**Six-axis industrial robot arm for laser cutting**

**Who needs it, and why**
- Small makers of vehicle panels and cabinets trim formed sheet by hand. They want a floor-mounted arm that carries a laser cutting head, and later other tools.
- We sell through dealers, whose fitters install and service it with hand tools and a hoist.

**Performance**
- Payload 20 kg with the tool, its centre of mass up to 120 mm in front of the tool face and 60 mm off its axis.
- Reach 1.65 m, from the vertical axis to the wrist centre.
- At least 150°/s on the three main axes, 320°/s on the first two wrist axes and 400°/s on the last.
- Work all round the base with no dead angle; the tool rolls a full turn each way.
- The nozzle returns within ±0.1 mm, also after a reversal.
- At most 300 kg without tool; footprint within 600 x 450 mm.

**What it must fit**
- Floor plate: three M16 holes, 120° apart on a 380 mm circle, the rear two with 35 mm locating sleeves.
- Tool face: ISO 9409-1-40-4-M6.
- Cutting head, 1 kW: four M4 screws at 38 x 32 mm, two 4 mm pins 38 mm apart. It senses height by capacitance, so it must be insulated from the arm.
- Control cabinet: 400 V three-phase motor power, and 24 V.

**Surroundings and safety**
- Two shifts, 5 to 40 °C, metal dust, dripping coolant.
- ISO 10218-1. No axis drops when power fails, each can be freed by hand, and the main axes have mechanical stops.
- Position is remembered for two years unpowered.

**Volume, cost, works**
- 1,500 a year.
- Works cost at most US$15,000, without head and cabinet.
- We are a machine works. We cannot grind or lap gear teeth.

# The design

**What 20 kg does at full stretch**

The links are 150 mm forward to the shoulder, 700 mm to the elbow, then 795 mm of forearm with a 115 mm offset. Reach is 150 + 700 + √(795² + 115²) = 1,653 mm.

The load's centre lies 85 + 120 = 205 mm beyond the wrist centre and 60 mm off axis, or 214 mm away. It puts 20 x 9.81 x 0.214 = 42 Nm on axes 4 and 5, and 12 Nm on axis 6. At the shoulder the load alone makes 20 x 9.81 x 1.717 = 337 Nm. With the arm's own weight I estimate about 1,200 Nm there and a little over 400 Nm at the elbow, both still to be tested. Two shifts mean that these must lie within rated torque, not peak torque.

**One-sided arm, wrist motors behind the elbow**

A parallel link would let motor 3 sit at the shoulder. That saves 6.75 kg x 9.81 x 0.7 = 46 Nm out of 1,360, and costs a second set of joints and some elbow travel. Motor 3 stays at the elbow.

Motors 5 and 6 could sit at the wrist. Their 3.9 kg would move 0.8 m further out and add 30 Nm at shoulder and elbow, and their cables would twist with axis 4. Instead, all three wrist motors hang on one plate inside the elbow housing. Two shafts, one inside the other, run through the forearm tube, so no cable of the arm crosses axis 4 and limits the tool's roll.

**The slewing joint**

Axis 1 carries no weight in torque, but it takes the tilt of everything above: 4,750 Nm from the peak of axis 2, the arm's weight and its inertia. The hollow reducer is made to order with 60 crossed rollers on a 200 mm circle, which allow 6,000 Nm. One floor screw then sees about 4,750 / 0.285 = 16.7 kN, which suits M16, with a proof load of 91 kN in class 8.8.

The motor's 10 Nm passes 27:93 gears and 36.75:1, together 126.6:1. The reducer limits the axis to 980 Nm rated and 2,450 peak. With a stretched inertia of about 180 kg m², an estimate, peak torque reaches 150°/s in 0.2 s.

**Shoulder and elbow**

Axis 2 uses the same 3 kW motor and a 161:1 cycloidal reducer: 1,360 Nm rated against 1,200 needed. Axis 3 has 1.3 kW and 145:1: 510 Nm against some 400. A fork with a second bearing opposite would need another machined cheek in line. The shoulder reducer's own bearings allow 3,400 Nm of tilt, more than the 2,450 Nm that axis 1 can put through them sideways, so one side is enough. Sixteen M10 screws on a 76 mm radius hold the arm; at the axis' peak torque, also 3,400 Nm, each resists 2.8 kN by friction. At 0.15 that takes 19 kN of preload; class 10.9 gives about 40.

**Wrist gears without a tooth grinder**

Three more compact reducers would have the least play, but the cost aim speaks against them. We hob spur gears ourselves and buy three lapped bevel pairs. The ratios are 56.5, 56.2 and 45.1, from 400 W motors. The axes give 65, 62 and 20 Nm rated against 42, 42 and 12. The bevel gears, not the motor, limit axis 6.

Hardening would distort wheels that we cannot grind afterwards. The ten bored gears are therefore cut from 42CrMo4 that is already quenched and tempered, and hobbed last on their ground bores. Of our own gears, only the four small pinions with shanks are case-hardened. Each wrist motor slides up to 0.25 mm toward its wheel to take up play.

**Iron castings, but aluminium at the elbow**

At 1,500 a year, sand castings pay for their patterns and give closed, stiff sections. They ask for about 1.5° of draft, 3 mm of stock on machined faces and open core mouths. Base, frame, lower arm, forearm tube and wrist are ductile iron, over twice as stiff as aluminium in the same outline. The elbow housing and forearm support are bulky shells 0.7 m out, so they are A356. Tube and wrist ride further out, but are too slender to give up stiffness.

At its front bearing the tube is 70 mm outside and 52 inside. The elbow's full 1,280 Nm peak stresses it to 1.28e6 x 35 / 820,000 = 55 MPa. Its two taper roller bearings sit 0.07 mm tight in the aluminium: 50 °C of warming opens a 100 mm bore by 0.05 mm more than the ring, so 0.02 mm of grip is left, which the tolerances must spare.

Facing pilots and bearing seats are finished in one clamping. Flat covers are laser-cut sheet. The eight cable straps make 12,000 a year, which justifies a progressive die.

**All the way round, then a stop**

A fixed 26 mm pin on a 186 mm radius against a 24 mm lug would stop about 8° short of half a turn on each side. The pin therefore hangs on a cross screw. The lug leans it over, and it jams 3° beyond ±180°. Rubber dampers stop axes 2 and 3 just outside their ranges.

**Cables, brakes and memory**

Two harnesses rise through a 45 mm bore tube in axis 1. Inside it they run as loose cores and pairs: half a turn over 0.24 m is 750°/m, where each bears 1,000. One serves motors 1 and 2. The other loops along the lower arm into the elbow.

Every motor has a power-off brake and a resolver. Six sunk buttons on the rear panel release the brakes one by one from the 24 V supply. When the cabinet is dead, a battery pack, which isn't in the model yet, is to plug into the signal socket in place of the cabinet's cable. It will hold two 12 V lead batteries in series and hang charged beside the cabinet. A main brake draws 0.8 A, at which such small batteries give about 60% of their 2 Ah: 1.2 / 0.8 = 1.5 hours, where minutes are enough. Every axis but the first must be held before it is freed, or the arm or the tool drops. A small battery in the base keeps the turn count: 2.6 Ah at about 0.1 mA is 26,000 hours.

**An insulated head**

An 11 mm phenolic disc separates adapter and head plate. The screws pass the plate in insulating sleeves, and each dowel ends 4 mm inside the disc, so none bridges it.

**Assembly and service**

Reducer 1 goes into the base, then frame, motor 1, shoulder drive, lower arm and elbow. The motor plate and layshaft follow. Forearm and wrist are built on the bench and slide into mesh with the brakes lifted. Wiring and the covers of elbow and base come last. Eleven oil plugs serve five oil rooms, the battery has its own cover in the base wall, and marks show each axis' zero. These jobs suit a dealer's hand tools; gears and bearings that are pressed on need a workshop, which the brief doesn't foresee: the buyer is still to be asked whether dealers may swap whole units. Slinging points for the hoist must be worked out.

**Check against the brief**

The model doesn't yet have the changes that are due before release below: it still has the play in the wrist gears, reducers with the usual play, some unsealed seams, and stops that take only a slow overrun, and it lacks the battery pack for the brakes.

- Payload: at rest, met within rated torque on axes 4 to 6. Axes 2 and 3, whose loads are estimates, and all axes in motion are to be tested.
- Reach: met, 1,653 mm.
- Speed: set at 175, 360 and 500°/s; to be tested. At 175°/s motor 2 turns at 4,700 rpm, above the 2,900 rpm at which it gives 3 kW and 10 Nm. Even 150°/s against 1,200 Nm takes 1,200 x 2.62 = 3.1 kW before losses: its torque curve must cover that, or a larger motor is needed.
- No dead angle: met on axis 1, ±180°. Over the connector box the controller must hold axis 2 under 130°.
- Tool roll: met by the arm, ±400°. How far the cutting head's own fibre and hoses follow is to be tested.
- Return within ±0.1 mm: missed after reversals. At the nozzle, 215 mm out, tooth play leaves 0.05 / 65.6 x 215 = 0.16 mm from axis 4 and 0.07 mm from axis 6, which can add up to ±0.12 mm, and 0.12 mm from axis 5 across that. This is the price of unground teeth; the play of the bevel pairs and the reducers comes on top. Before release, the play of the tube wheel, both wrist wheels and the bevel pairs must be taken up, and reducers found with far less than the usual arc minute, which alone is 1,653 x 0.00029 = 0.48 mm at full stretch. What then remains has to be measured at the nozzle.
- Mass: put at 272 kg, against 300; to be weighed. Footprint: met, about 518 x 398 mm of 600 x 450.
- Floor plate (three M16 on 380 mm, two 35 mm sleeves), tool face (four M6 on 40 mm), head pattern (38 x 32 mm, pins 38 mm apart) and supplies (400 and 24 V): met. Insulation: to be tested.
- Dust, coolant and temperature: O-rings, lip seals and gaskets on most joints; to be tested. The seams of motor plate, forearm support, trunnions and bearing cap, and the gap round the drain nipple in the base wall, have no seal yet and need one before release.
- Two shifts: the life of gears and bearings isn't shown and must be calculated.
- Power failure: every motor has a brake, whose hold is to be tested. Freeing an axis by hand is met from the cabinet's 24 V, by the buttons, but missed when all power is gone, until the battery pack is added to the model.
- ISO 10218-1: missed, as it asks for stops that hold at rated load and full speed; the rest is to be assessed. The main axes have stops, but the dampers take a slow overrun, not a full-speed crash. Before release, the stops of all three axes must be sized for full speed and load and crash-tested; this may cost axes 2 and 3 some travel, but axis 1 must still stop beyond ±180°, or it gets a dead angle.
- Memory: met by calculation, nearly three years.
- Cost: not costed; it must be summed against US$15,000 before release. Hobbed wrist gears, sand castings and one type of motor for axes 1 and 2 serve it.

design.py (build123d, millimetres) builds the pieces and their assembly, and ends with product, the parts list, where each made piece names the folder of its shop programs. Its other words: bodies: what moves as one, the first standing still; joins: how the copies of a body hold; joints: a tree, each at 0 in the pose drawn; stops: copies that meet at the end of a range; couples: gears, screws, belts and cables; followers: pushed along until they touch; order: each copy with the way it comes from, and how far; show: about six seconds of the product at work; stands: false if it is held, hung or bolted down; mounted: what a wall, door or bench holds; pushed: stays until it is moved on; part_of: the larger machine; yearly: how many are made in a year; spec: the ratings, loads, sizes and flows of such a product; drives: what moves each axis; tools: tool points with their payload; harnesses: wires and cables with their ends, holds and runs, cut to length. Part 1 of 5:

FILE: design.py
"""Six-axis industrial robot arm, 20 kg payload and 1.65 m reach, with a laser cutting head."""
import math
from collections import namedtuple
from functools import cache

from build123d import *


# ---------------------------------------------------------------- axes and pose
SHOULDER_X, SHOULDER_Z = 150, 445
ARM_LENGTH, ELBOW_OFFSET, FOREARM_LENGTH, WRIST_LENGTH = 700, 115, 795, 85
POSE = (-30, 7.5, 25, -26, -51, 0)
RANGES = ((-180, 180), (-95, 155), (-180, 75), (-400, 400), (-120, 120), (-400, 400))

FLOOR = Location()
FRAME = Rot(0, 0, POSE[0])
ARM = FRAME * Pos(SHOULDER_X, 0, SHOULDER_Z) * Rot(0, POSE[1], 0)
ELBOW = ARM * Pos(0, 0, ARM_LENGTH) * Rot(0, POSE[2], 0)
FOREARM = ELBOW * Pos(0, 0, ELBOW_OFFSET) * Rot(POSE[3], 0, 0)
WRIST = FOREARM * Pos(FOREARM_LENGTH, 0, 0)
TILT = WRIST * Rot(0, POSE[4], 0)
TOOL = TILT * Pos(WRIST_LENGTH, 0, 0) * Rot(POSE[5], 0, 0)

# ---------------------------------------------------------------- shop standards
DRAFT, STOCK, LEAD = 1.5, 3, 0.5  # draft of patterns, machining stock, lead-in chamfer
SEAT, PRESS, SLIP = 0.01, 0.03, 0.04  # added to a shaft for a k5 seat or a press fit, taken off it for a slip fit
HOUSED, HOUSED_LIGHT, HOUSED_WARM = 0.01, 0.02, 0.07  # taken off a bearing's bore: in iron or steel, in aluminium, and a large one in warm aluminium
FLOAT = 0.01  # play of a bearing ring that slides home by hand, G6 or g5
SHIM = 0.5  # shim rings are picked at assembly, from 0.1 to 1 in steps of 0.01, to set preload, end play and backlash
ENTRY, ENTRY_PLAY = 5, 0.1  # a keyed press seat begins with a loose land, on which the key finds its keyway
MILLED_PLAY = 0.1  # for each milled face of a slip fit
DOWEL_PLAY, DOWEL_TRAVEL = 0.02, 1.5  # room of a dowel that only clocks, across its slot and along it
PITCH = {3: 0.5, 4: 0.7, 5: 0.8, 6: 1, 8: 1.25, 10: 1.5, 12: 1.75, 16: 2}
TAP_DRILL = {3: 2.5, 4: 3.3, 5: 4.2, 6: 5, 8: 6.8, 10: 8.5, 12: 10.2}
CLEAR = {3: 3.4, 4: 4.5, 5: 5.5, 6: 6.6, 8: 9, 10: 11, 16: 18}
HEAD = {3: 5.5, 4: 7, 5: 8.5, 6: 10, 8: 13, 10: 16, 16: 24}  # ISO 4762
HEX_KEY = {3: 2.5, 4: 3, 5: 4, 6: 5, 8: 6, 10: 8, 16: 14}
Key = namedtuple("Key", "width height sunk length")  # DIN 6885
KEY_3, KEY_4, KEY_5, LONG_KEY_5, KEY_6 = Key(3, 3, 1.8, 8), Key(4, 4, 2.5, 25), Key(5, 3, 1.8, 8), Key(5, 3, 1.8, 12), Key(6, 6, 3.5, 14)
BEVEL_KEY, FLANGE_KEY = Key(5, 5, 3, 16), Key(6, 6, 3.5, 18)
Ring = namedtuple("Ring", "bore outside width")
BEARING_6000, BEARING_6001, BEARING_6804, BEARING_7005 = Ring(10, 26, 8), Ring(12, 28, 8), Ring(20, 32, 7), Ring(25, 47, 12)
BEARING_71810, BEARING_6812, BEARING_32914 = Ring(50, 65, 7), Ring(60, 78, 10), Ring(70, 100, 20)
Taper = namedtuple("Taper", "bore outside width cone cup")  # ISO 355
BEARING_30201, BEARING_30202 = Taper(12, 32, 10.75, 10, 9), Taper(15, 35, 11.75, 11, 10)
TUBE_SEAL, TILT_SEAL, FLANGE_SEAL = Ring(80, 100, 10), Ring(50, 60, 7), Ring(32, 42, 5)
HOLLOW_SEAL, CENTRE_SEAL = Ring(22, 28, 4), Ring(12, 16, 3)  # they part the oil of the elbow from that of the wrist, and keep the tube dry
CORD, GLAND_WIDTH, GLAND_DEPTH = 2, 2.8, 1.5  # O-rings and their face grooves

# ---------------------------------------------------------------- ways of drawing
WAYS = {"+X": Vector(1, 0, 0), "+Y": Vector(0, 1, 0), "+Z": Vector(0, 0, 1),
        "-X": Vector(-1, 0, 0), "-Y": Vector(0, -1, 0), "-Z": Vector(0, 0, -1)}
ACROSS = {"X": "+Y", "Y": "+X", "Z": "+X"}
ORIGIN = (0, 0, 0)


def seat(way, at=ORIGIN, turn=0):
    """The place of a round piece whose z points that way."""
    return Plane(at, WAYS[ACROSS[way[1]]], WAYS[way]).location * Rot(0, 0, turn)


def level(axis, at):
    """The sketch plane across an axis; its coordinates are (y, z), (x, z) or (x, y)."""
    return {"X": Plane.YZ.offset(at), "Y": Plane.XZ.offset(-at), "Z": Plane.XY.offset(at)}[axis]


def spots(axis, at, points):
    return [tuple(level(axis, at).from_local_coords(p[:2])) for p in points]


def polar(radius, angle, centre=(0, 0)):
    return (centre[0] + radius * math.cos(math.radians(angle)), centre[1] + radius * math.sin(math.radians(angle)))


def circle_of(diameter, count, start=0, centre=(0, 0)):
    return [polar(diameter / 2, start + 360 * k / count, centre) for k in range(count)]


def box_of(u0, u1, v0, v1):
    return [(u0, v0), (u1, v0), (u1, v1), (u0, v1)]


def about(centre, width, height):
    return box_of(centre[0] - width / 2, centre[0] + width / 2, centre[1] - height / 2, centre[1] + height / 2)


def corners(points, radius=0):
    """Each corner of a polygon as (start, middle, end) of its round, or as one point. A third number is a corner's own radius."""
    out = []
    for k, p in enumerate(points):
        here, r = Vector(p[:2]), p[2] if len(p) > 2 else radius
        back, on = ((Vector(q[:2]) - here).normalized() for q in (points[k - 1], points[(k + 1) % len(points)]))
        half = math.radians(back.get_angle(on)) / 2
        out.append((here + back * r / math.tan(half), here + (back + on).normalized() * (r / math.sin(half) - r), here + on * r / math.tan(half)) if r else (here,))
    return out


def outline(points, radius=0):
    """A sketch face: a polygon with rounded corners."""
    rounds, edges = corners(points, radius), []
    for here, after in zip(rounds, rounds[1:] + rounds[:1]):
        if len(here) == 3:
            edges.append(Edge.make_three_point_arc(*here))
        if (after[0] - here[-1]).length > 1e-6:
            edges.append(Edge.make_line(here[-1], after[0]))
    return Face(Wire(edges))


def inset(points, by, radius=0):
    """The polygon with each side moved inward; its rounds stay concentric."""
    sense = math.copysign(1, sum(a[0] * b[1] - a[1] * b[0] for a, b in zip(points, points[1:] + points[:1])))
    out = []
    for k, p in enumerate(points):
        here, r = Vector(p[:2]), p[2] if len(p) > 2 else radius
        a, b = (here - Vector(points[k - 1][:2])).normalized(), (Vector(points[(k + 1) % len(points)][:2]) - here).normalized()
        moved = here + Vector(-a.Y - b.Y, a.X + b.X) * (sense * by / (1 + a.dot(b)))
        out.append((moved.X, moved.Y, r and max(r - by * math.copysign(1, sense * a.cross(b).Z), 0.5)))
    return out


def faceted(axis, sections, radius=0):
    """A body with flat facets through polygons (place along the axis, points)."""
    return Solid.make_loft([level(axis, at) * outline(points, radius).outer_wire() for at, points in sections], ruled=True)


def slab(axis, points, start, end, radius=0, draft=0, edge=0):
    """A polygon drawn out along an axis; it narrows by the draft, and edge rounds its far rim."""
    if draft:
        solid = faceted(axis, [(start, points), (end, inset(points, abs(end - start) * math.tan(math.radians(draft)), radius))], radius)
    else:
        solid = Solid.extrude(level(axis, start) * outline(points, radius), WAYS["+" + axis] * (end - start))
    far = solid.faces().sort_by(Axis(ORIGIN, WAYS["+" + axis] * (end - start)))[-1]
    return solid.fillet(edge, far.edges()) if edge else solid


def barrel(profile, way="+Z", at=ORIGIN):
    """A closed profile of (radius, height) or (radius, height, round), revolved."""
    return seat(way, at) * Solid.revolve(Plane.XZ * outline(profile), 360, Axis.Z)


def rod(diameter, start, end, way="+Z", at=ORIGIN, draft=0, edge=0):
    tip = diameter / 2 - abs(end - start) * math.tan(math.radians(draft))
    return barrel([(0, start), (diameter / 2, start), (tip, end, edge), (0, end)], way, at)


def steps(start, *lands, hole=False, lead=LEAD):
    """The (radius, height) line of a turned face from (diameter, up to) lands; each outside corner is chamfered."""
    sign, line, z = -1 if hole else 1, [], start
    radii = [-sign * 1e3, *(d / 2 for d, _ in lands), -sign * 1e3]
    for k, (d, end) in enumerate(lands):
        r = d / 2
        line += [(r - sign * lead, z), (r, z + lead)] if sign * (r - radii[k]) > lead * 1.5 else [(r, z)]
        line += [(r, end - lead), (r - sign * lead, end)] if sign * (r - radii[k + 2]) > lead * 1.5 else [(r, end)]
        z = end
    return line


Turned = namedtuple("Turned", "outside inside cuts", defaults=((), ()))


def half_section(piece):
    inside = piece.inside or [(0, piece.outside[0][1]), (0, piece.outside[-1][1])]
    return outline([*piece.outside, *inside[::-1]])


# Machined features. way: the side that the tool comes from; at: where the finished face lies along that axis;
# points: places on that face; depth: below it; above: stock or wall that the tool passes before it.
Facing = namedtuple("Facing", "way at points above", defaults=(STOCK + 3,))
Bore = namedtuple("Bore", "way at points d depth cored lead above", defaults=(0, LEAD, 0))
Spotface = namedtuple("Spotface", "way at points d above")
Drill = namedtuple("Drill", "way at points d depth sink", defaults=(0,))
Tap = namedtuple("Tap", "way at points d depth through", defaults=(0,))
Dowel = namedtuple("Dowel", "way at points d depth through", defaults=(False,))
Pocket = namedtuple("Pocket", "way at points radius above")
Gland = namedtuple("Gland", "way at points d length", defaults=(0,))
Thread = namedtuple("Thread", "way at points d depth pitch")  # a fine thread in the mouth of a bore
Keyseat = namedtuple("Keyseat", "way at points key")
DowelSlot = namedtuple("DowelSlot", "way at point d depth toward")  # it points toward the pilot or dowel that locates the piece


def drilled_depth(cut):
    """How deep the full diameter of the pilot drill goes under a tap or reamer."""
    if isinstance(cut, Tap):
        return cut.through or cut.depth + 3 * PITCH[cut.d]
    return cut.depth + (0 if cut.through else 1)


def stadium(d, length):
    return outline(about((0, 0), length + d, d), d / 2) if length else Face(Wire.make_circle(d / 2))


def slot_plan(cut):
    """The corners of a dowel's slot, with their rounds."""
    r, angle = (cut.d + DOWEL_PLAY) / 2, math.degrees(math.atan2(cut.toward[1] - cut.point[1], cut.toward[0] - cut.point[0]))
    return [(*polar(v, angle + 90, polar(u, angle, cut.point)), r) for u, v in about((0, 0), 2 * r + DOWEL_TRAVEL, 2 * r)]


def cutter(cut):
    """What one feature removes, drawn with its face at z = 0."""
    if isinstance(cut, Gland):
        return Solid.extrude(Face(stadium(cut.d + GLAND_WIDTH, cut.length).outer_wire(), [stadium(cut.d - GLAND_WIDTH, cut.length).outer_wire()]), (0, 0, -GLAND_DEPTH))
    if isinstance(cut, Keyseat):
        return slab("Z", about((0, 0), cut.key.width, cut.key.length), -cut.key.sunk, 1, cut.key.width / 2)
    r = cut.d / 2
    if isinstance(cut, Spotface):
        return rod(cut.d, 0, cut.above)
    if isinstance(cut, Thread):
        return rod(cut.d, -cut.depth, 0)
    if isinstance(cut, Bore):
        mouth = [(r, -cut.lead), (r + cut.lead, 0)] if cut.lead else [(r, cut.above)]
        return barrel([(0, -cut.depth), (r, -cut.depth), *mouth, (0, mouth[-1][1])])
    if isinstance(cut, Drill):
        return barrel([(0, -cut.depth), (r, -cut.depth), *([(r, r - cut.sink / 2), (cut.sink / 2, 0)] if cut.sink else [(r, 0)]), (0, 0)])
    pilot, deep = (TAP_DRILL[cut.d] if isinstance(cut, Tap) else cut.d - 0.2) / 2, drilled_depth(cut)
    if deep == cut.depth:
        return rod(cut.d, -deep, 0)
    point = 0 if cut.through else pilot * math.tan(math.radians(20))
    return barrel([(0, -deep - point), (pilot, -deep), (pilot, -cut.depth), (r, -cut.depth), (r, 0), (0, 0)])


def machine(cuts):
    """Takes a list of machined features off the part that is being built."""
    chips = []
    for cut in cuts:
        axis, out = cut.way[1], int(cut.way[0] + "1")
        if isinstance(cut, (Facing, Pocket)):
            chips.append(slab(axis, cut.points, cut.at, cut.at + out * cut.above, getattr(cut, "radius", 0)))
        elif isinstance(cut, DowelSlot):
            chips.append(slab(axis, slot_plan(cut), cut.at, cut.at - out * cut.depth))
        else:
            tool = cutter(cut)
            chips += [seat(cut.way, p) * tool for p in spots(axis, cut.at, cut.points)]
    if chips:
        add(chips, mode=Mode.SUBTRACT)


def blend(builder, body, radius, above=-math.inf):
    """Joins a body to the part that is being built, with a cast fillet along the seam, or along what lies above a height."""
    seam = new_edges(builder.part, add(body), combined=builder.part)
    fillet([edge for edge in seam if edge.center().Z > above], radius)


def places(link, way, at, points, turn=0):
    return [link * seat(way, p, turn) for p in spots(way[1], at, points)]


def place(link, way, at, point=(0, 0), turn=0):
    return places(link, way, at, [point], turn)[0]


MARK_WIDTH, MARK_LENGTH, MARK_DEPTH = 3, 10, 1.5


def mark(way, at, point, upright=True, depth=MARK_DEPTH):
    """A synchronisation notch; the two of an axis stand in line at its zero."""
    size = (MARK_WIDTH, MARK_LENGTH) if upright else (MARK_LENGTH, MARK_WIDTH)
    return Pocket(way, at - int(way[0] + "1") * depth, about(point, *size), MARK_WIDTH / 2, depth + 1)


# ---------------------------------------------------------------- drives: all sizes inside the joints
Motor = namedtuple("Motor", "side length pilot circle screw flange shaft reach gland")
MAIN_MOTOR = Motor(120, 182, 95, 135, 8, 13, 22, 44, 104)
ELBOW_MOTOR = Motor(100, 160, 80, 115, 6, 12, 19, 40, 90)
WRIST_MOTOR = Motor(60, 130, 50, 70, 5, 8, 16, 3, 55)
MOTOR_SPIGOT, PINION_SHANK, SHANK_LENGTH = 3, 10, 18
# With this plug out of its lid, a wrist motor's rotor stands on a 10 mm anvil, so that the force which presses the pinion in passes neither bearings nor brake
MOTOR_PLUG, MOTOR_PLUG_PITCH, MOTOR_PLUG_HEAD = 12, 1.5, 17
MOTOR_SLIDE = 0.25  # a wrist motor is pushed up to so far toward its wheel until the play is gone, and then screwed tight

Gear = namedtuple("Gear", "module teeth shift", defaults=(0,))
BACKLASH = 0.04  # of a mesh, in modules, half off each gear; it allows for 0.07 of run-out and centre distance at module 1.25
# The bored gears are hobbed last, on their ground bores, from bar that is already quenched and tempered, in place of a case and ground teeth
# At rated torque their flanks take 360 to 650 MPa, and those of the tube wheel, under a hard pinion, 720 of 840.
# Only the four pinions on shanks take a case: under 20 across, they grow by 0.02 at most, and their seats are then ground true to the teeth.
PINION_1, CENTRE_GEAR = Gear(1.5, 27), Gear(1.5, 93)
PINION_4, WHEEL_4 = Gear(0.8, 14, 0.3), Gear(0.8, 98, -0.3)
LAY_PINION, TUBE_WHEEL = Gear(1.25, 13, 0.3), Gear(1.25, 105, -0.3)
PINION_5, WHEEL_5 = Gear(0.8, 13, 0.3), Gear(0.8, 131, -0.3)
PINION_6, WHEEL_6 = Gear(0.8, 15, 0.3), Gear(0.8, 93, -0.3)
FRONT_PINION, WRIST_WHEEL = Gear(1.5, 25), Gear(1.5, 31)
BEVEL_PINION, CROWN_5, CROWN_6 = Gear(1.5, 16), Gear(1.5, 72), Gear(1.5, 64)
CROSS_BEVEL, FLANGE_BEVEL = Gear(2, 15), Gear(2, 22)
FACE_5, FACE_6, FLANGE_FACE = 10, 7, 9  # tooth lengths of the three bevel pairs
CROSS_BEVEL_D, FLANGE_BEVEL_D = 31.5, 44  # their tips are turned down to pass the tilt body's bores
REDUCER_RATIOS, REDUCER_TORQUES = (36.75, 161, 145), (980, 1400, 600)
REDUCER_BEARINGS = (("crossed roller", 6000), ("angular contact", 3400), ("angular contact", 2000))  # and the tilting moments that they allow
# The peak of axis 2, the arm's weight and its inertia force at the shoulder tilt axis 1 with 4750 Nm. Its rollers bear 150 kN at rest, or 15000 Nm on their circle.
ROLLERS, ROLLER_D, ROLLER_CIRCLE, ROLLER_Z = 60, 10, 200, -15


def centres(a, b):
    return a.module * (a.teeth + b.teeth) / 2


# The reducers are of the classes 250 mm hollow on crossed rollers, RV-125N to 160N and RV-60N; their cases and hole patterns are made to order
# A reducer is drawn with the seating face of its case flange at z = 0 and its output toward +z.
Reducer = namedtuple("Reducer", "flange_d flange spigot_d spigot body_d body carrier_d output case_screw case_holes out_screw out_holes")
REDUCER_1 = Reducer(250, 22, 205, 27, 215, 14, 186, 45, 10, circle_of(233, 14), 10, circle_of(166, 12, 15))
REDUCER_2 = Reducer(244, 20, 190, 12, 206, 64, 176, 74, 8, [polar(113, a) for a in range(0, 360, 10) if a % 60],
                    10, [polar(76, a) for a in (*range(195, 346, 15), *range(60, 121, 15))])
REDUCER_3 = Reducer(190, 24, 150, 26, 160, 31, 144, 37, 6, [polar(88, a) for a in range(0, 360, 12) if a % 60],
                    8, [polar(62, a) for a in (*range(-10, 191, 20), *range(230, 311, 20))])
CASE_DOWELS = {2: [polar(113, 180)], 3: [polar(88, 180)]}  # each clocks a case that carries a synchronisation notch, in a radial slot of its flange

# ---------------------------------------------------------------- base
BASE_PARTING, PLINTH_Z, CEILING_Z, DECK_Z = 30, 12, 112, 150
DRUM_R, PLINTH_R, WELL_R = 152, 141, 128
DRUM = [(0, PLINTH_Z - STOCK), (PLINTH_R, PLINTH_Z - STOCK), (PLINTH_R + 1, BASE_PARTING), (DRUM_R, BASE_PARTING),
        (DRUM_R - 2, CEILING_Z, 6), (136, 134, 8), (104, DECK_Z, 8), (0, DECK_Z)]
FOOT_CIRCLE, FOOT_TIP, FOOT_WIDTH, FOOT_TOP = 380, 220, 66, 56
FRONT_RIB, REAR_RIB, RIB_GAP = 12, 11, 37
FEET = circle_of(FOOT_CIRCLE, 3)
RIB_TOP_Z, RIB_TOP_X, RIB_TOP = 180, 146, 18  # low enough for the arm and its damper to pass at the end of the damper's stroke
BASE_LUG, BASE_LUG_Z = box_of(-212, -179, -12, 12), 212
BOX_X, BOX_HALF, BOX_TOP = -217, 124, 181
BOX_OPENING = box_of(-92, 92, 39, 168)
BOX_SCREWS = box_of(-108, 108, 46, 164)
DUCT_X, DUCT_HALF = -204, 92  # the cable way under the box
BOTTOM_SCREWS = [*(polar(135, a) for a in (-125, -75, -25, 25, 75, 125)), *((DUCT_X + 7, y) for y in (-60, 60))]
PANEL_X, BROW_X = -266, -296
PANEL = box_of(-98, 98, 42, 168)
PANEL_SCREWS = [(y, z) for y in (-82, 0, 82) for z in (48, 162)]
EARTH_X, BASE_EARTH_AT = -177, (-62, 146)  # on a pad that faces the rear opening
EARTH_PAD = about(BASE_EARTH_AT, 22, 24)
HATCH_Y, BATTERY_Y, BATTERY_AT, BATTERY_EARS = 119.5, 100, (-191, 106), 72  # the battery lies in a bay of its own in the far wall
BATTERY_BAY, BATTERY_SCREWS = about(BATTERY_AT, 26, 90), circle_of(BATTERY_EARS, 2, 90, BATTERY_AT)
HATCH, HATCH_SCREWS = about(BATTERY_AT, 42, 120), circle_of(106, 2, 90, BATTERY_AT)
DRAIN_Z, DRAIN_D, DRAIN_SEAT, DRAIN_MOUTH = 83, 13.5, 106, 166  # a nipple leads from the bottom of reducer 1 through the far wall
DRAIN_THREAD, DRAIN_PITCH, DRAIN_STUB, DRAIN_BORE = 10, 1, 8, 4.5
DRAIN_FLATS, DRAIN_HEXAGON = 17, 12  # outside the wall, a spanner tightens the nipple by it and holds it against the plug
GASKET, GASKET_SHEET = 1, 1.2  # squeezed, and as cut

# ---------------------------------------------------------------- frame
NECK_Z, NECK_TOP, MOTOR_1_Z = 153, 290, 285
NECK = [(0, NECK_Z - 5), (100, NECK_Z - 2), (100, 175, 60), (106, 246), (110, 254, 4), (109, 276, 6), (84, NECK_TOP - 2, 10), (0, NECK_TOP + 1)]
MOTOR_1_AT = (-centres(PINION_1, CENTRE_GEAR), 0)
GEAR_1_Z, GEAR_1_WIDTH, TOP_BEARING_Z = 242, 16, 266
CABLE_TUBE_D, CABLE_TUBE_BORE, CABLE_TUBE_TOP = 50, 45, NECK_TOP + 3
CABLE_TUBE_SEAT = TOP_BEARING_Z + BEARING_6812.width + 1  # the mouth of the frame's bore, at which the tube's shoulder stops
NECK_MOUTH, NECK_LIP = 144, 10  # bored with the pilot: the centre gear passes it, and the carrier's O-ring seats round it
SHOULDER = (SHOULDER_X, SHOULDER_Z)
RING_R, RIM_Y, REDUCER_2_Y, MOTOR_2_Y = 132, -28, 6, 40
PEDESTAL = [(42, 262), (96, 222), (150, 250), (212, 294), (246, 362), (150, 410), (50, 370)]
# The stop pin swings on a cross screw. The lug on the base leans it over, and it jams in its slot 3 degrees beyond half a turn.
STOP_PIN_X, STOP_PIN_D, STOP_PIN_Z, STOP_PIN_LENGTH = 186, 26, 196, 96
PIVOT_Z, PIVOT_SEAT, SLOT_Z, SLOT_WIDTH, SLOT_LENGTH, SWING = 280, STOP_PIN_X + 23, 260, 27, 48, 26

# ---------------------------------------------------------------- lower arm
ARM_PARTING, ARM_WALL = -130, 12
ARM_CROWN_WALL, ARM_CORE_RIM = 13.5, 9  # the outer wall, and how far the core's corners lie behind its rims; the sides keep its thickness and feed it
# height, half width, inner face, outer rim, crown
ARM_ROWS = [(0, 100, -61, -140, -157), (100, 99, -61, -145, -168), (200, 95, -69, -154, -180), (300, 91, -85, -166, -191),
            (400, 88, -106, -178, -202), (500, 85, -120, -186, -208), (600, 83, -121, -186, -205), (ARM_LENGTH, 82, -121, -183, -198)]
SHOULDER_FACE, ELBOW_FACE, HUB_PILOT = -64, -125, 4
SHOULDER_FLOOR, ELBOW_FLOOR = -90, -147
ELBOW_AT = (0, ARM_LENGTH)
ARM_BOSSES = [(160, -186), (398, -210)]  # height and face of the pairs of cover bosses
ARM_BOSS_X = 50
TIE_BAR_AT, TIE_BAR = (0, -153, 250), 10
ARM_RIB, ARM_LUG = 2.5, box_of(92, 102.5, 96, 108)  # the band along the front, and the lug at its foot
DAMPER_2_SIZE, DAMPER_3_SIZE, PAD_LEDGE, ELBOW_PAD_Y = (42, 46, 16), (14, 56, 16), 3.5, -103
Pad = namedtuple("Pad", "way at point")
# The front shoulder damper lies so near the shoulder that it passes the ribs of the base
SHOULDER_PADS = [Pad("+X", 96, (-99, 222)), Pad("-X", -98, (-90, 226))]
ELBOW_PADS = [Pad("+X", 68, (-110.5, 555)), Pad("-X", -68, (-110.5, 582))]  # each lies where a face of the housing's lug lands
# The shoulder dampers land on lugs of the frame just beyond the range. The front lug swings over the ribs of the base
SHOULDER_STOPS = (156, -96.5)

# ---------------------------------------------------------------- elbow housing
HOUSING_PARTING, REDUCER_3_Y, MOTOR_3_Y = 20, -92, 25
REAR_X, PLATE_X, PLATE_THICK, SEAM_X, NOSE_X = -112, 104, 12, 178, 276
SIDE_Y = -70
SEAM = [(20, 26), (80, 32), (129, 100), (129, 206), (108, 238), (20, 249), (-42, 244), (-100, 186), (-100, 80), (-52, 30)]
HOUSING_SECTIONS = [
    (REAR_X - STOCK, [(20, 55), (90, 58), (125, 100), (125, 160), (106, 177), (20, 181), (-52, 177), (SIDE_Y, 160), (SIDE_Y, 88), (-44, 58)]),
    (-68, [(20, 53), (90, 55), (127, 100), (127, 215), (106, 252), (20, 266), (-48, 262), (SIDE_Y, 238), (SIDE_Y, 86), (-44, 56)]),
    (62, [(20, 53), (90, 55), (128, 100), (128, 210), (107, 243), (20, 255), (-44, 249), (SIDE_Y, 223), (SIDE_Y, 84), (-44, 56)]),
    (90, [(20, 32), (84, 36), (128, 100), (128, 209), (107, 242), (20, 254), (-44, 248), (SIDE_Y, 222), (SIDE_Y, 66), (-44, 36)]),
    (126, [(20, 29), (82, 34), (129, 100), (129, 208), (108, 240), (20, 252), (-43, 247), (SIDE_Y, 220), (SIDE_Y, 62), (-46, 33)]),
    (146, [(20, 27), (81, 33), (129, 100), (129, 207), (108, 239), (20, 251), (-43, 246), (-100, 188), (-100, 80), (-52, 31)]),
    (SEAM_X + STOCK, SEAM)]
STOP_LUG = [(87, 98), (87, 126), (150, 128), (166, 100), (160, 47), (126, 56)]
STOP_LUG_Y, STOP_LUG_BOSS = -117, (164, 0, 66)
SIDE_BOSSES, ROOF_PADS, ROOF_PAD_Z = [(-28, 212), (80, 208)], [(-26, 44), (58, 44)], 268
TUBE_AT = (0, ELBOW_OFFSET)
LAYSHAFT_WAY, MOTOR_4_WAY, MOTOR_5_WAY, MOTOR_6_WAY = 60, -22, 110, -22
LAYSHAFT_AT = polar(centres(LAY_PINION, TUBE_WHEEL), LAYSHAFT_WAY, TUBE_AT)
WRIST_MOTORS_AT = [polar(centres(PINION_4, WHEEL_4), MOTOR_4_WAY, LAYSHAFT_AT), polar(centres(PINION_5, WHEEL_5), MOTOR_5_WAY, TUBE_AT),
                   polar(centres(PINION_6, WHEEL_6), MOTOR_6_WAY, TUBE_AT)]
PLATE_SEAT = [(-60, 92), (-22, 52), (78, 52), (117, 118), (117, 197), (60, 221), (8, 221), (-60, 209)]
QUILL_D, QUILL_FLANGE, QUILL_END = 33, 6, 137  # motor 5 stands on a quill, whose bearing holds the long pinion next to its teeth
WRIST_MOTORS_X = (PLATE_X, PLATE_X - QUILL_FLANGE, PLATE_X)
MOTOR_WINDOW = [(-53, 135), (4, 124), (4, 61), (72, 61), (72, 116), (110, 126), (110, 194), (13, 202), (-53, 202)]
PLATE_SCREWS, PLATE_DOWELS = [(-48, 120), (-12, 66), (81, 76), (99, 108), (64, 209), (8, 211)], [(-36, 90), (38, 210)]
SEAM_SCREWS = [(-86, 94), (-84, 170), (-42, 226), (-24, 230), (24, 235), (80, 228), (112, 213), (113, 92), (62, 41), (-38, 43)]
SEAM_DOWELS, SEAM_SEAT = [(-88, 132), (96, 66)], 192
REAR_COVER = [(-42, 62), (88, 62), (121, 102), (121, 158), (104, 173), (-50, 173), (-66, 158), (-66, 90)]
REAR_WINDOW = box_of(-52, 106, 78, 159)
REAR_SCREWS = [(-36, 70), (83, 70), (114, 130), (96, 166), (-44, 166), (-59, 120)]
GROMMET_AT, GROMMET_Z, GROMMET_HOLE = (66, 98), 58, 28
REAR_LUG = box_of(-88, -70, 44, 70)
GUARD, GUARD_SCREWS = [(8, 23), (56, 23), (74, 4), (74, -30), (58, -46), (8, -46)], [(y, 18) for y in (14, 26)]

# ---------------------------------------------------------------- forearm, along x from the elbow
GEAR_WIDTH, PLANE_4, PLANE_6, PLANE_5 = 10, 119, 133, 148  # rear faces of the wheels
TUBE_WHEEL_X, TUBE_WHEEL_WIDTH, TUBE_WHEEL_SEAT, LAY_BEARING_X = 160, 24, 171, 186
TUBE_END, FRONT_BEARING_X, COLLAR_X, JOINT_X = 192, 244, 277, 636
TUBE_BEARINGS_X = (TUBE_END + SHIM, FRONT_BEARING_X)
TUBE_SKIN = [(61, COLLAR_X), (57, 314, 10), (46, 326, 14), (45, 345, 200), (38, 582, 25), (48, 606)]
TUBE_FLAT, TUBE_FLAT_AT, TUBE_TAPER = (36, 236), (39, 0, 463), 1.7  # a shallow cast flat along each side
TUBE_PILOT, TUBE_SCREWS, TUBE_DOWEL = 46, circle_of(58, 8, 22.5), [(29, 0)]
JOINT = [(77, -30), (77, 30), (46, 58), (-46, 58), (-77, 30), (-77, -30), (-46, -58), (46, -58)]
JOINT_SCREWS = [(s * y, t * z) for s, t in ((-1, 1), (1, 1), (1, -1)) for y, z in ((66, 29), (55, 39), (43, 48))]
JOINT_STUD, JOINT_DOWELS = [(-55, -40)], [(0, 46), (0, -46)]
FRONT_PLANE_5, FRONT_WIDTH_5, FRONT_PLANE_6, FRONT_WIDTH_6, HOLLOW_BEARINGS_X = 609, 12, 626, 8, (172, 598)
HOLLOW_END, HOLLOW_SEALS_X = PLANE_5 - 3, (186, 592)  # the backs of its seals
TUBE_CORED, TUBE_NECK = 22, 25  # the neck round the hollow shaft as cast, and as it is bored through with the seats
SIDE_SHAFT_Y = centres(FRONT_PINION, WRIST_WHEEL)
SIDE_SHAFTS = [(-SIDE_SHAFT_Y, 0), (SIDE_SHAFT_Y, 0)]
JOINT_GLAND = 60

# ---------------------------------------------------------------- wrist, about the wrist centre
WRIST_JOINT = JOINT_X - FOREARM_LENGTH
WRIST_FLANGE, STUD_NUT_X = WRIST_JOINT + 16, WRIST_JOINT + 46
DISC_R, COVER_D, COVER_Y, FAR_Y, FORK_HALF = 78, 146, -67, 65, 29
CHAMBER_5, CHAMBER_6, CHAMBER_Y = 114, 101, 46
COVER_SCREWS, COVER_GLAND = circle_of(130, 8, 15), CHAMBER_5 + 6
FAR_CHEEK = [(-62, -57), (50, -57), (58, -24), (58, 24), (50, 57), (-62, 57)]
FAR_SCREWS, FAR_GLAND = [(41, -46), (41, 46), (-50, 46), (-50, -46)], CHAMBER_6 + 6
# A side shaft runs in two taper roller bearings, face to face. A shim on the bore's floor sets its pinion's mounting distance, and a threaded ring preloads the pair.
SIDE_FLOOR, RING_THREAD, RING_PITCH, RING_WIDTH, RING_NOSE = -60, 36, 1.5, 5, 2
SIDE_CUPS_X = (WRIST_JOINT + RING_WIDTH + RING_NOSE, SIDE_FLOOR - SHIM)
SIDE_BEARINGS_X = (SIDE_CUPS_X[0] + BEARING_30202.width, SIDE_CUPS_X[1] - BEARING_30202.width)  # the shaft's shoulders
TILT_HALF, TILT_NOSE, TILT_BEARING_Y, TILT_BORE, TRUNNION_FOOT, TRUNNION_Y = 28, 66, 38, 32, 25.5, 48
TRUNNION_SCREWS, TRUNNION_DOWEL = [polar(20.5, s * a) for s in (1, -1) for a in (55, 95, 135)], [(-20.5, 0)]
FLANGE_BEARING_X, CAP_THICK, CAP_SCREWS = 39, 6, about((0, 0), 43, 43)
FLANGE_D, FLANGE_THICK, FLANGE_RECESS, RECESS_DEPTH = 50, 12, 25, 6  # ISO 9409-1-40-4-M6
FLANGE_HOLES, FLANGE_DOWEL = circle_of(40, 4, 45), [(0, 20)]

# ---------------------------------------------------------------- tool, along x from the flange
ADAPTER_FOOT, ADAPTER_X, INSULATOR_X, HEAD_PLATE_X, HEAD_X = 4, 18, 29, 37, 62
ADAPTER_D, TOOL_SCREWS, HEAD_SCREWS = 84, about((0, 0), 36, 62), box_of(-19, 19, -20, 12)
INSULATOR_DOWEL, HEAD_DOWELS, DOWEL_REACH = [(-30, 0)], [(-19, -4), (19, -4)], 4  # each ends so deep in the insulator, and none bridges it
SLEEVE_SEAT, SLEEVE_COLLAR, SLEEVE_SHANK = HEAD_PLATE_X - 5, 1.2, 7  # insulating sleeves under the head plate's screws

# ---------------------------------------------------------------- cable clamps: pad side, pad face, place, turn
LINER_WIDTH, LINER_HEIGHT, STRAP_WIDTH, STRAP_THICK, STRAP_HOLES, STRAP_LENGTH = 32, 28, 20, 1.9, 58, 72
Clamp = namedtuple("Clamp", "way at point turn")
NECK_CLAMPS = [Clamp("+Z", NECK_TOP + 1, (8, y), 0) for y in (-72, 72)]
SIDE_CLAMP = Clamp("-Y", -114, (41, 256), 0)
ARM_CLAMPS = [Clamp("-Y", -176, (0, 116), 0), Clamp("-Y", -209, (0, 578), 0)]
ELBOW_CLAMP = Clamp("-Z", 12, (140, HOUSING_PARTING), 0)
BASE_CLAMPS = [Clamp("-Z", 66, (-150, y), 90) for y in (-37, 37)]  # on a bar that comes out at the rear with the harnesses
BAR_LENGTH, BAR_WIDTH, BAR_THICK = 174, 22.225, 12.7  # stock flat bar
BAR_SEAT, BAR_Z = BASE_CLAMPS[0].point[0] + BAR_WIDTH / 2, BASE_CLAMPS[0].at
BAR_SCREWS = [(y, BAR_Z + BAR_THICK / 2) for y in (-79, 79)]
BAR_EARTHS = [(y, BAR_Z + BAR_THICK / 2) for y in (52, 37, -18, -30, -42, -54, 0)]  # it is the earth bar too: a screw for each motor, and one for the socket


def clamp_holes(clamp):
    return [polar(s * STRAP_HOLES / 2, clamp.turn, clamp.point) for s in (-1, 1)]


def clamp_pad(clamp, root):
    """The cast pad under a cable clamp, from root out to its machining stock."""
    top = clamp.at + int(clamp.way[0] + "2")
    return slab(clamp.way[1], inset(about(clamp.point, STRAP_LENGTH + 2, STRAP_WIDTH + 2), -abs(top - root) * 0.05), root, top, 9, 3)


def clamp_cuts(clamp):
    return [Facing(clamp.way, clamp.at, about(clamp.point, STRAP_LENGTH + 6, STRAP_WIDTH + 6)), Tap(clamp.way, clamp.at, clamp_holes(clamp), 5, 10)]


# ---------------------------------------------------------------- screw plugs: side, face, place, wall, stock, depth of thread
Plug = namedtuple("Plug", "way at point wall above thread", defaults=(10,))
PLUG_THREAD, PLUG_HEAD, PLUG_LENGTH = 8, 12, 8
FRAME_PLUGS = [Plug("-Y", -94, (30, 204), 32, 7),  # oil is pumped in here
               Plug("+Y", 54, (118, 282), 18, 4),  # level and vent of axis 1, above its gears and top bearing
               *(Plug("+Y", MOTOR_2_Y, polar(82, angle, SHOULDER), 22, 1) for angle in (150, 270))]  # level and drain of axis 2
ELBOW_PLUGS = [Plug("-Z", -94, (0, -16), 24, 3), Plug("-X", -94, (-16, 0), 24, 3)]  # drain and level of axis 3
SUPPORT_PLUGS = [Plug("+X", 214, p, 36, 3) for p in ((62, 211), (93, 204))]
ACCESS_PLUGS = [Plug("-X", REAR_X + 11, polar(WRIST_MOTOR.circle / 2, angle, at), 22, 12, 18)  # for a key to the upper screws of motors 4 and 5
                for at in WRIST_MOTORS_AT[:2] for angle in (45, 135)]
WRIST_PLUGS = [Plug("-Y", -68, (-89, -11), 22, 3), Plug("+Y", 62.5, (-89, 14), 19, 3, 14)]


def plug_cuts(plug):
    return [Spotface(plug.way, plug.at, [plug.point], PLUG_HEAD + 2, plug.above), Tap(plug.way, plug.at, [plug.point], PLUG_THREAD, plug.thread, plug.wall)]


def both_ways(points, parting, near, far, radius, draft=DRAFT, edge=0):
    """A block that is drafted to both sides of a parting across Y."""
    return slab("Y", points, parting, near, radius, draft, edge).fuse(slab("Y", points, parting, far, radius, draft, edge))


def motor_holes(motor, centre=(0, 0)):
    return circle_of(motor.circle, 4, 45, centre)


def motor_seat(motor, way, at, centre, thread):
    return [Bore(way, at, [centre], motor.pilot, MOTOR_SPIGOT + 0.5), Tap(way, at, motor_holes(motor, centre), motor.screw, thread)]


def shifted(points, by):
    return [(u + by[0], v + by[1]) for u, v in points]


CENTRE = [(0, 0)]


# ================================================================ base
def foot(rib, rib_line):
    """A foot along +x: its pad and two ribs. rib_line: (height, inner end, outer end) from the parting up."""
    plan = [(120, -FOOT_WIDTH / 2), (FOOT_TIP - 14, -FOOT_WIDTH / 2), (FOOT_TIP, -17), (FOOT_TIP, 17), (FOOT_TIP - 14, FOOT_WIDTH / 2), (120, FOOT_WIDTH / 2)]
    with BuildPart() as part:
        with BuildSketch(Plane.XY.offset(BASE_PARTING)):
            add(outline(plan, 6))
        extrude(amount=FOOT_TOP + STOCK - BASE_PARTING, taper=DRAFT)
        fillet(part.edges().group_by(Axis.Z)[-1], 2)
        add(slab("Z", [(max(x, PLINTH_R + 5), y) for x, y in plan], BASE_PARTING, -STOCK, 6, DRAFT))
        for side in (-1, 1):
            middle = side * (RIB_GAP + rib) / 2
            half = [rib / 2 + 1.5 - (z - BASE_PARTING) / 55 for z, _, _ in rib_line]
            add(faceted("Z", [(z, box_of(x0, x1, middle - h, middle + h)) for (z, x0, x1), h in zip(rib_line, half)], 3))
    return part.part


@cache
def base_skin():
    front = [(-156, BOX_HALF, 8), (-146, 84, 8), (-160, 46, 40)]
    plan = [(BOX_X - STOCK - 2, BOX_HALF, 0), *front, *((x, -y, r) for x, y, r in front[::-1]), (BOX_X - STOCK - 2, -BOX_HALF, 0)]
    box = slab("Z", plan, BASE_PARTING, BOX_TOP, draft=1)
    with BuildPart() as skin:
        with BuildSketch(Plane.YZ):
            add(outline(DRUM))
        revolve(axis=Axis.Z)
        blend(skin, PolarLocations(0, len(REDUCER_1.case_holes)) * slab("Z", box_of(96, 128, -11, 11), 128, DECK_Z - 2, 5, 5, 1.5), 3)
        blend(skin, foot(FRONT_RIB, [(BASE_PARTING, 130, 205), (98, 132, 203), (RIB_TOP_Z, RIB_TOP_X - RIB_TOP / 2, RIB_TOP_X + RIB_TOP / 2)]), 4, BASE_PARTING + 1)
        blend(skin, PolarLocations(0, 2, 120, 240) * foot(REAR_RIB, [(BASE_PARTING, 127, 203), (FOOT_TOP + 8, 128, 202), (131, 130, 154)]), 2, BASE_PARTING + 1)
        with PolarLocations(0, len(FEET)):  # webs from the plinth to the feet
            add(slab("Z", box_of(130, 156, -31, 31), BASE_PARTING, PLINTH_Z - STOCK, 0, DRAFT))
        add(box.fillet(5, [e for e in box.edges().group_by(Axis.Z)[-1] if e.center().X > BOX_X]))
        add(slab("Z", BASE_LUG, BOX_TOP - 5, BASE_LUG_Z, 4, 4, 2))
        add(slab("Z", box_of(-180, -80, -112, 112), BASE_PARTING, 126, 8, DRAFT, 4))
        add(slab("Z", box_of(DUCT_X, -90, -DUCT_HALF, DUCT_HALF), BASE_PARTING, PLINTH_Z - STOCK, 10, DRAFT))
    return skin.part


@cache
def base_room():
    with BuildPart() as room:
        add(barrel([(0, -20), (WELL_R - 1, -20), (WELL_R, BASE_PARTING), (WELL_R, CEILING_Z - STOCK), (99, CEILING_Z - STOCK), (99, 137),
                    (92, 137), (91, DECK_Z + 25), (0, DECK_Z + 25)]))
        add(slab("Z", box_of(DUCT_X + 13, -80, 12 - DUCT_HALF, DUCT_HALF - 12), 60, -20, 8, 1))
        add(slab("X", BOX_OPENING, BOX_X - 20, -172, 8))
        add(slab("X", box_of(-92, 92, 39, 104), -180, -70, 8))
        add([slab("X", about((y * 1.15, z), 44, 22), BAR_SEAT + 20, BAR_SEAT - 2, 6, 2) for y, z in BAR_SCREWS], mode=Mode.SUBTRACT)  # lugs for the clamp bar
        add(slab("X", EARTH_PAD, -170, EARTH_X - 2, 4, 2), mode=Mode.SUBTRACT)
    return room.part


BASE_CUTS = [
    Pocket("-Z", PLINTH_Z, box_of(DUCT_X - 4, -96, -DUCT_HALF - 4, DUCT_HALF + 4), 9, STOCK + 0.5),
    Bore("-Z", PLINTH_Z - STOCK, CENTRE, 2 * PLINTH_R + 4, STOCK, 2 * WELL_R - 4, 0),
    *(Facing("-Z", 0, about(p, 118, 116)) for p in FEET),
    Bore("-Z", CEILING_Z - STOCK, CENTRE, REDUCER_1.flange_d + 3, STOCK, 196, 0),
    Bore("-Z", CEILING_Z, CENTRE, REDUCER_1.spigot_d + MILLED_PLAY, REDUCER_1.spigot + 1, 182),
    Tap("-Z", CEILING_Z, REDUCER_1.case_holes, 10, 26, DECK_Z - CEILING_Z),
    Tap("-Z", PLINTH_Z, BOTTOM_SCREWS, 5, 10),
    Drill("-Z", 0, FEET, CLEAR[16], FOOT_TOP + STOCK),
    Bore("-Z", 0, FEET[1:], 35, 10),  # for the floor plate's two locating sleeves
    Bore("+Z", DECK_Z, CENTRE, REDUCER_1.carrier_d + 4, 11, 180, 0, 1),
    Spotface("+Z", FOOT_TOP, FEET, 31, STOCK + 1),
    Tap("+Z", RIB_TOP_Z, [(RIB_TOP_X, s * (RIB_GAP + FRONT_RIB) / 2) for s in (-1, 1)], 5, 12),
    mark("+Z", DECK_Z, (0, 104)),
    Facing("-X", BOX_X, box_of(-BOX_HALF - 2, BOX_HALF + 2, BASE_PARTING - 16, BOX_TOP + 2), 8),
    Tap("-X", BOX_X, BOX_SCREWS, 6, 15),
    Pocket("-X", EARTH_X, inset(EARTH_PAD, -4, 5), 9, 3),
    *(Pocket("-X", BAR_SEAT, about((y * 0.96, z), 28, 42), 9, 3) for y, z in BAR_SCREWS),
    Pocket("+Y", HATCH_Y, inset(HATCH, -10, 1), 9, 5),
    Pocket("+Y", BATTERY_Y, BATTERY_BAY, 8.2, HATCH_Y - BATTERY_Y),
    Tap("+Y", HATCH_Y, HATCH_SCREWS, 4, 8),
    Tap("+Y", BATTERY_Y, BATTERY_SCREWS, 4, 8, 8),
    Drill("+Y", BATTERY_Y, [BATTERY_AT], 16, 8),
    Drill("+Y", DRUM_R, [(0, DRAIN_Z)], DRAIN_D + 1, DRUM_R - WELL_R + 1)]
BASE_JIG_CUTS = [Tap("-X", EARTH_X, [BASE_EARTH_AT], 4, 8), Tap("-X", BAR_SEAT, BAR_SCREWS, 6, 10)]


def make_base():
    with BuildPart() as base:
        add(base_skin())
        add(base_room(), mode=Mode.SUBTRACT)
        machine(BASE_CUTS + BASE_JIG_CUTS)
    return base.part


BOX_FACE, BOX_BEAD_Z = BOX_X - GASKET, 165
BOX_OUTLINE = box_of(1 - BOX_HALF, BOX_HALF - 1, BASE_PARTING, BOX_TOP)

@cache
def connector_box_skin():
    with BuildPart() as skin:
        add(slab("X", BOX_OUTLINE, BOX_FACE + STOCK, BROW_X - 2, 9, DRAFT))
        with BuildSketch():
            with BuildLine():
                ThreePointArc((BROW_X + 18, -BOX_HALF), (BROW_X, 0), (BROW_X + 18, BOX_HALF))
                Polyline((BROW_X + 18, BOX_HALF), (0, BOX_HALF), (0, -BOX_HALF), (BROW_X + 18, -BOX_HALF))
            make_face()
        extrude(amount=BOX_TOP + 1, mode=Mode.INTERSECT)
        for side in (-1, 1):  # a bead along each side, under the lid's edge
            add(faceted("X", [(x, about((side * y, BOX_BEAD_Z), 4, height)) for x, y, height in ((BOX_FACE + STOCK, BOX_HALF - 1.5, 6), (BROW_X + 20, BOX_HALF - 3.5, 3))], 1))
    return skin.part


@cache
def connector_box_room():
    with BuildPart() as room:
        add(slab("X", BOX_OPENING, PANEL_X + 9, BOX_FACE + 25, 8, 1))
        add(slab("X", inset(PANEL, 12), PANEL_X - 5, PANEL_X + 10, 6))
        add(slab("X", inset(BOX_OUTLINE, 6), PANEL_X - 2, BROW_X - 20, 8, 1))
    return room.part


CONNECTOR_BOX_CUTS = [
    Facing("+X", BOX_FACE, inset(BOX_OUTLINE, -2)),
    Pocket("-X", PANEL_X, inset(BOX_OUTLINE, 8.5, 17.5), 9, 3),
    Drill("-X", PANEL_X, BOX_SCREWS, CLEAR[6], BOX_FACE - PANEL_X),
    Tap("-X", PANEL_X, PANEL_SCREWS, 4, 9, 9)]


def make_connector_box():
    with BuildPart() as box:
        add(connector_box_skin())
        add(connector_box_room(), mode=Mode.SUBTRACT)
        machine(CONNECTOR_BOX_CUTS)
    return box.part


# ================================================================ frame
SHOULDER_AXIS = (SHOULDER_X, 0, SHOULDER_Z)


def stop_lug(pad, angle, behind, rows):
    """The lug on which a shoulder damper lands flat. behind: the way in which it is thick.
    rows: y, its two ends along the arm from the damper's middle, and its thickness."""
    side, (middle_y, middle) = math.copysign(1, pad.at), pad.point

    def section(y, near, far, thick):
        face = pad.at + side * (DAMPER_2_SIZE[2] + (middle_y - y) * math.tan(math.radians(1)))
        a, b = (polar(face, -angle, polar(middle + end, 90 - angle, SHOULDER)) for end in (near, far))
        return [a, polar(thick, behind, a), polar(thick, behind, b), b]
    return faceted("Y", [(row[0], section(*row)) for row in rows], 3)


@cache
def frame_skin():
    pedestal = both_ways(PEDESTAL, 0, -47, 56, 14, 3, 6)
    with BuildPart() as skin:
        with BuildSketch(Plane.YZ):
            add(outline(NECK))
        revolve(axis=Axis.Z)
        blend(skin, pedestal.fillet(40, pedestal.edges().filter_by_position(Axis.Y, -0.1, 0.1)), 12)
        blend(skin, barrel([(0, RIM_Y), (RING_R - 1, RIM_Y, 3), (RING_R, 0, 60), (RING_R - 2, MOTOR_2_Y - 3, 10), (0, MOTOR_2_Y - 3)], "+Y", SHOULDER_AXIS), 8)
        add(rod(184, MOTOR_2_Y - 6, MOTOR_2_Y + STOCK, "+Y", SHOULDER_AXIS, 10))
        add(both_ways([(-154, MOTOR_1_Z + 4), (-154, 244), (-122, 220), (-40, 220), (-40, MOTOR_1_Z + 4)], 0, -62, 62, 5, DRAFT, 2))
        add(both_ways(box_of(146, PIVOT_SEAT + STOCK, SLOT_Z - STOCK, 312), 0, -35, 35, 5, DRAFT, 3))
        add(both_ways(box_of(-31, 48, 270, NECK_TOP + 4.5), 0, -87, 87, 4, 1))
        add(stop_lug(SHOULDER_PADS[0], SHOULDER_STOPS[0], 180, [(0, -24, 14, 64), (-66, -23, 12, 62), (-100, -22, 11, 32), (-114, -21, -11, 16)]))
        add(stop_lug(SHOULDER_PADS[1], SHOULDER_STOPS[1], 180 - SHOULDER_STOPS[1], [(0, -23, 28, 49), (-66, -21, 26, 46), (-106, -19, 24, 16)]))
        add(slab("Y", [(100, 262), (140, 249), (190, 283), (186, 294), (100, 284)], -30, -55, 5, 3, 2))  # the step under the ring
        add(slab("Y", about(polar(RING_R - 3, -15, SHOULDER), 12, 12), 0, 27, 3, DRAFT, 1.5))
        add(clamp_pad(SIDE_CLAMP, -30))
    return skin.part


@cache
def frame_rooms():
    mouth, lip = NECK_MOUTH / 2 - STOCK, NECK_Z + HUB_PILOT + NECK_LIP
    gear_room = barrel([(0, 108), (mouth, 110), (mouth, lip - 1), (73.5, lip), (73.5, 230), (76, 236), (76, TOP_BEARING_Z - 1, 3), (21, TOP_BEARING_Z - 1), (21, 325), (0, 326)])
    bosses = [rod(16, TOP_BEARING_Z, GEAR_1_Z + GEAR_1_WIDTH + 4, at=(x, y, 0), draft=8, edge=1) for x, y in motor_holes(MAIN_MOTOR, MOTOR_1_AT)[::3]]  # they keep the tapped holes blind
    reducer_room = barrel([(0, -70), (123, -70), (124.5, REDUCER_2_Y - STOCK), (92, REDUCER_2_Y - STOCK), (92, 16), (26, 16), (25, 75), (0, 75)], "+Y", SHOULDER_AXIS)
    hollow = slab("Y", [(66, 243), (100, 242), (128, 257), (139, 272), (139, 306), (120, 309), (66, 338)], -30, 39, 6)
    return [gear_room.cut(*bosses).fuse(hollow), reducer_room]


# The pilots of reducer and motor are finished in one clamping.
FRAME_SEATS = [Bore("-Y", REDUCER_2_Y, [SHOULDER], REDUCER_2.spigot_d, REDUCER_2.spigot + 1, 48), motor_seat(MAIN_MOTOR, "+Y", MOTOR_2_Y, SHOULDER, 14)[0]]
FRAME_CUTS = [
    Facing("-Z", NECK_Z, about((0, 0), 206, 206)),
    Bore("-Z", NECK_Z, CENTRE, REDUCER_1.carrier_d + MILLED_PLAY, HUB_PILOT, NECK_MOUTH - 8),
    Bore("-Z", NECK_Z + HUB_PILOT, CENTRE, NECK_MOUTH, NECK_LIP, NECK_MOUTH - 8),
    Tap("-Z", NECK_Z + HUB_PILOT, REDUCER_1.out_holes, 10, 23),
    Bore("-Z", TOP_BEARING_Z - 1, CENTRE, BEARING_6812.outside - HOUSED, BEARING_6812.width + 1, 40),
    Bore("-Z", TOP_BEARING_Z + BEARING_6812.width, CENTRE, 72, 1, 40, 0),
    Bore("-Z", CABLE_TUBE_SEAT, CENTRE, CABLE_TUBE_D, 19, 40),
    Pocket("-Z", SLOT_Z, box_of(STOP_PIN_X - 18, PIVOT_SEAT + 8, -39, 39), 9, STOCK + 1),
    Pocket("-Z", PIVOT_Z + 19, about((STOP_PIN_X, 0), SLOT_WIDTH, SLOT_LENGTH), STOP_PIN_D / 2, PIVOT_Z + 19 - SLOT_Z),
    Pocket("-Z", PIVOT_Z + 10, box_of(PIVOT_SEAT, PIVOT_SEAT + 20, -44, 44), 9, PIVOT_Z + 12 - SLOT_Z),
    Pocket("+Z", MOTOR_1_Z, box_of(-166, MOTOR_1_AT[0] + MAIN_MOTOR.side / 2 + 1, -72, 72), 9, 27),
    *motor_seat(MAIN_MOTOR, "+Z", MOTOR_1_Z, MOTOR_1_AT, 14),
    Spotface("+Z", 228, [MOTOR_1_AT], 48, MOTOR_1_Z - 228),
    *(Pocket("+Z", NECK_CLAMPS[0].at, box_of(-36, 48, s * 60, s * 94), 8.2, 10) for s in (-1, 1)),
    *(Tap(c.way, c.at, clamp_holes(c), 5, 10) for c in NECK_CLAMPS),
    Bore("-Y", REDUCER_2_Y - STOCK, [SHOULDER], REDUCER_2.flange_d + 2, STOCK, 182, 0),
    FRAME_SEATS[0],
    Dowel("-Y", REDUCER_2_Y, shifted(CASE_DOWELS[2], SHOULDER), 6, 8),
    Tap("-Y", REDUCER_2_Y, shifted(REDUCER_2.case_holes, SHOULDER), 8, 18),
    clamp_cuts(SIDE_CLAMP)[0],
    Bore("+Y", MOTOR_2_Y + STOCK, [SHOULDER], 190, STOCK, 48, 0, 14),
    *motor_seat(MAIN_MOTOR, "+Y", MOTOR_2_Y, SHOULDER, 14),
    mark("+Y", 100, (0, NECK_Z + 3)),
    *(cut for plug in FRAME_PLUGS for cut in plug_cuts(plug))]
FRAME_JIG_CUTS = [Drill("+X", PIVOT_SEAT, [(0, PIVOT_Z)], 10.2, 12), Tap("+X", STOP_PIN_X - SLOT_WIDTH / 2, [(0, PIVOT_Z)], 10, 16), clamp_cuts(SIDE_CLAMP)[1]]


def make_frame():
    with BuildPart() as frame:
        add(frame_skin())
        add(frame_rooms(), mode=Mode.SUBTRACT)
        machine(FRAME_CUTS + FRAME_JIG_CUTS)
    return frame.part


# ================================================================ lower arm
def arm_half(width, inner, rim, crown):
    """Half of the arm's D section, from the inner face over the parting line to the crown."""
    lean = math.tan(math.radians(2.5))
    return [(width - (inner - ARM_PARTING) * lean, inner, 6), (width, ARM_PARTING, 0), (width - (ARM_PARTING - rim) * lean, rim, 12), (width * 0.45, crown, 90)]


def arm_loft(halves):
    return Solid.make_loft([Pos(0, 0, z) * outline([*half, *((-x, y, r) for x, y, r in half[::-1])]).outer_wire() for z, half in halves])


def arm_rib():
    """The raised band on the front. It reaches over to the parting line."""
    def section(width, inner):
        outer, edge = min(inner - 26, ARM_PARTING - 3), max(inner - 22, ARM_PARTING + 2)
        return [(width - 8, outer - 6), *((width + ARM_RIB - abs(y - ARM_PARTING) / 23, y) for y in (outer, ARM_PARTING, edge)), (width - 8, edge + 4)]
    return faceted("Z", [(z, section(width, inner)) for z, width, inner, _, _ in ARM_ROWS[1:-1]])


@cache
def arm_skin():
    with BuildPart() as skin:
        add(arm_loft([(z, arm_half(*row)) for z, *row in ARM_ROWS]))
        for (z, *row), turn in ((ARM_ROWS[0], 1), (ARM_ROWS[-1], -1)):  # the round ends
            with BuildSketch(Plane.XY.offset(z)):
                add(outline([(0, row[1]), *arm_half(*row), (0, row[3])]))
            revolve(axis=Axis((0, 0, z), (0, turn, 0)), revolution_arc=180)
        for z, face in ARM_BOSSES:
            blend(skin, [rod(27, 150, -face, "-Y", (x, 0, z), 5, 3) for x in (-ARM_BOSS_X, ARM_BOSS_X)], 6)
        blend(skin, [clamp_pad(clamp, clamp.at + 22) for clamp in ARM_CLAMPS], 4)
        for _, x, (_, z) in ELBOW_PADS:
            blend(skin, slab("Y", about((x - math.copysign(7.5, x), z), 20, DAMPER_3_SIZE[1] + 4), ARM_PARTING, ELBOW_PAD_Y, 4, DRAFT), 2)
        for _, x, (y, z) in SHOULDER_PADS:
            add(both_ways(about((x - math.copysign(18 - PAD_LEDGE, x), z), 36, DAMPER_2_SIZE[1] + 12), ARM_PARTING, ARM_PARTING - 4, y + DAMPER_2_SIZE[0] / 2 + 1, 4))
        add(arm_rib())
        add(both_ways(ARM_LUG, ARM_PARTING, ARM_PARTING - 5, -84, 3))
    return skin.part


def screw_recess(centre, inner, outer, ledge, floor, top):
    """The horseshoe round a hub's tapered boss, in which its screws lie. It ends at the ledge, and its rim falls toward the arm's end."""
    end = centre + math.copysign(outer + 20, centre - ledge)
    with BuildPart() as recess:
        add(barrel([(outer - 5, floor), (outer + 30, floor), (outer + 30, top), (outer - 5, top)], "+Y", (0, 0, centre)))
        add(slab("X", [(floor - 54, ledge), (floor - 2, end), (top - 1, end), (top - 1, ledge)], -2 * outer, 2 * outer), mode=Mode.INTERSECT)
        add(barrel([(inner, floor), (outer, floor), (outer + 1, top), (inner - 22, top), (inner - 1, floor - 12, 20)], "+Y", (0, 0, centre)))
        add(slab("Y", box_of(-2 * outer, 2 * outer, ledge, end), floor + 1, top - 1), mode=Mode.INTERSECT)
    return recess.part


def oval(z, width, height, floor, top):
    return Solid.make_loft([level("Y", y) * Pos(0, z) * Wire([Edge.make_ellipse(width / 2 - less, height / 2 - less)]) for y, less in ((floor, 0), (top, 2))], ruled=True)
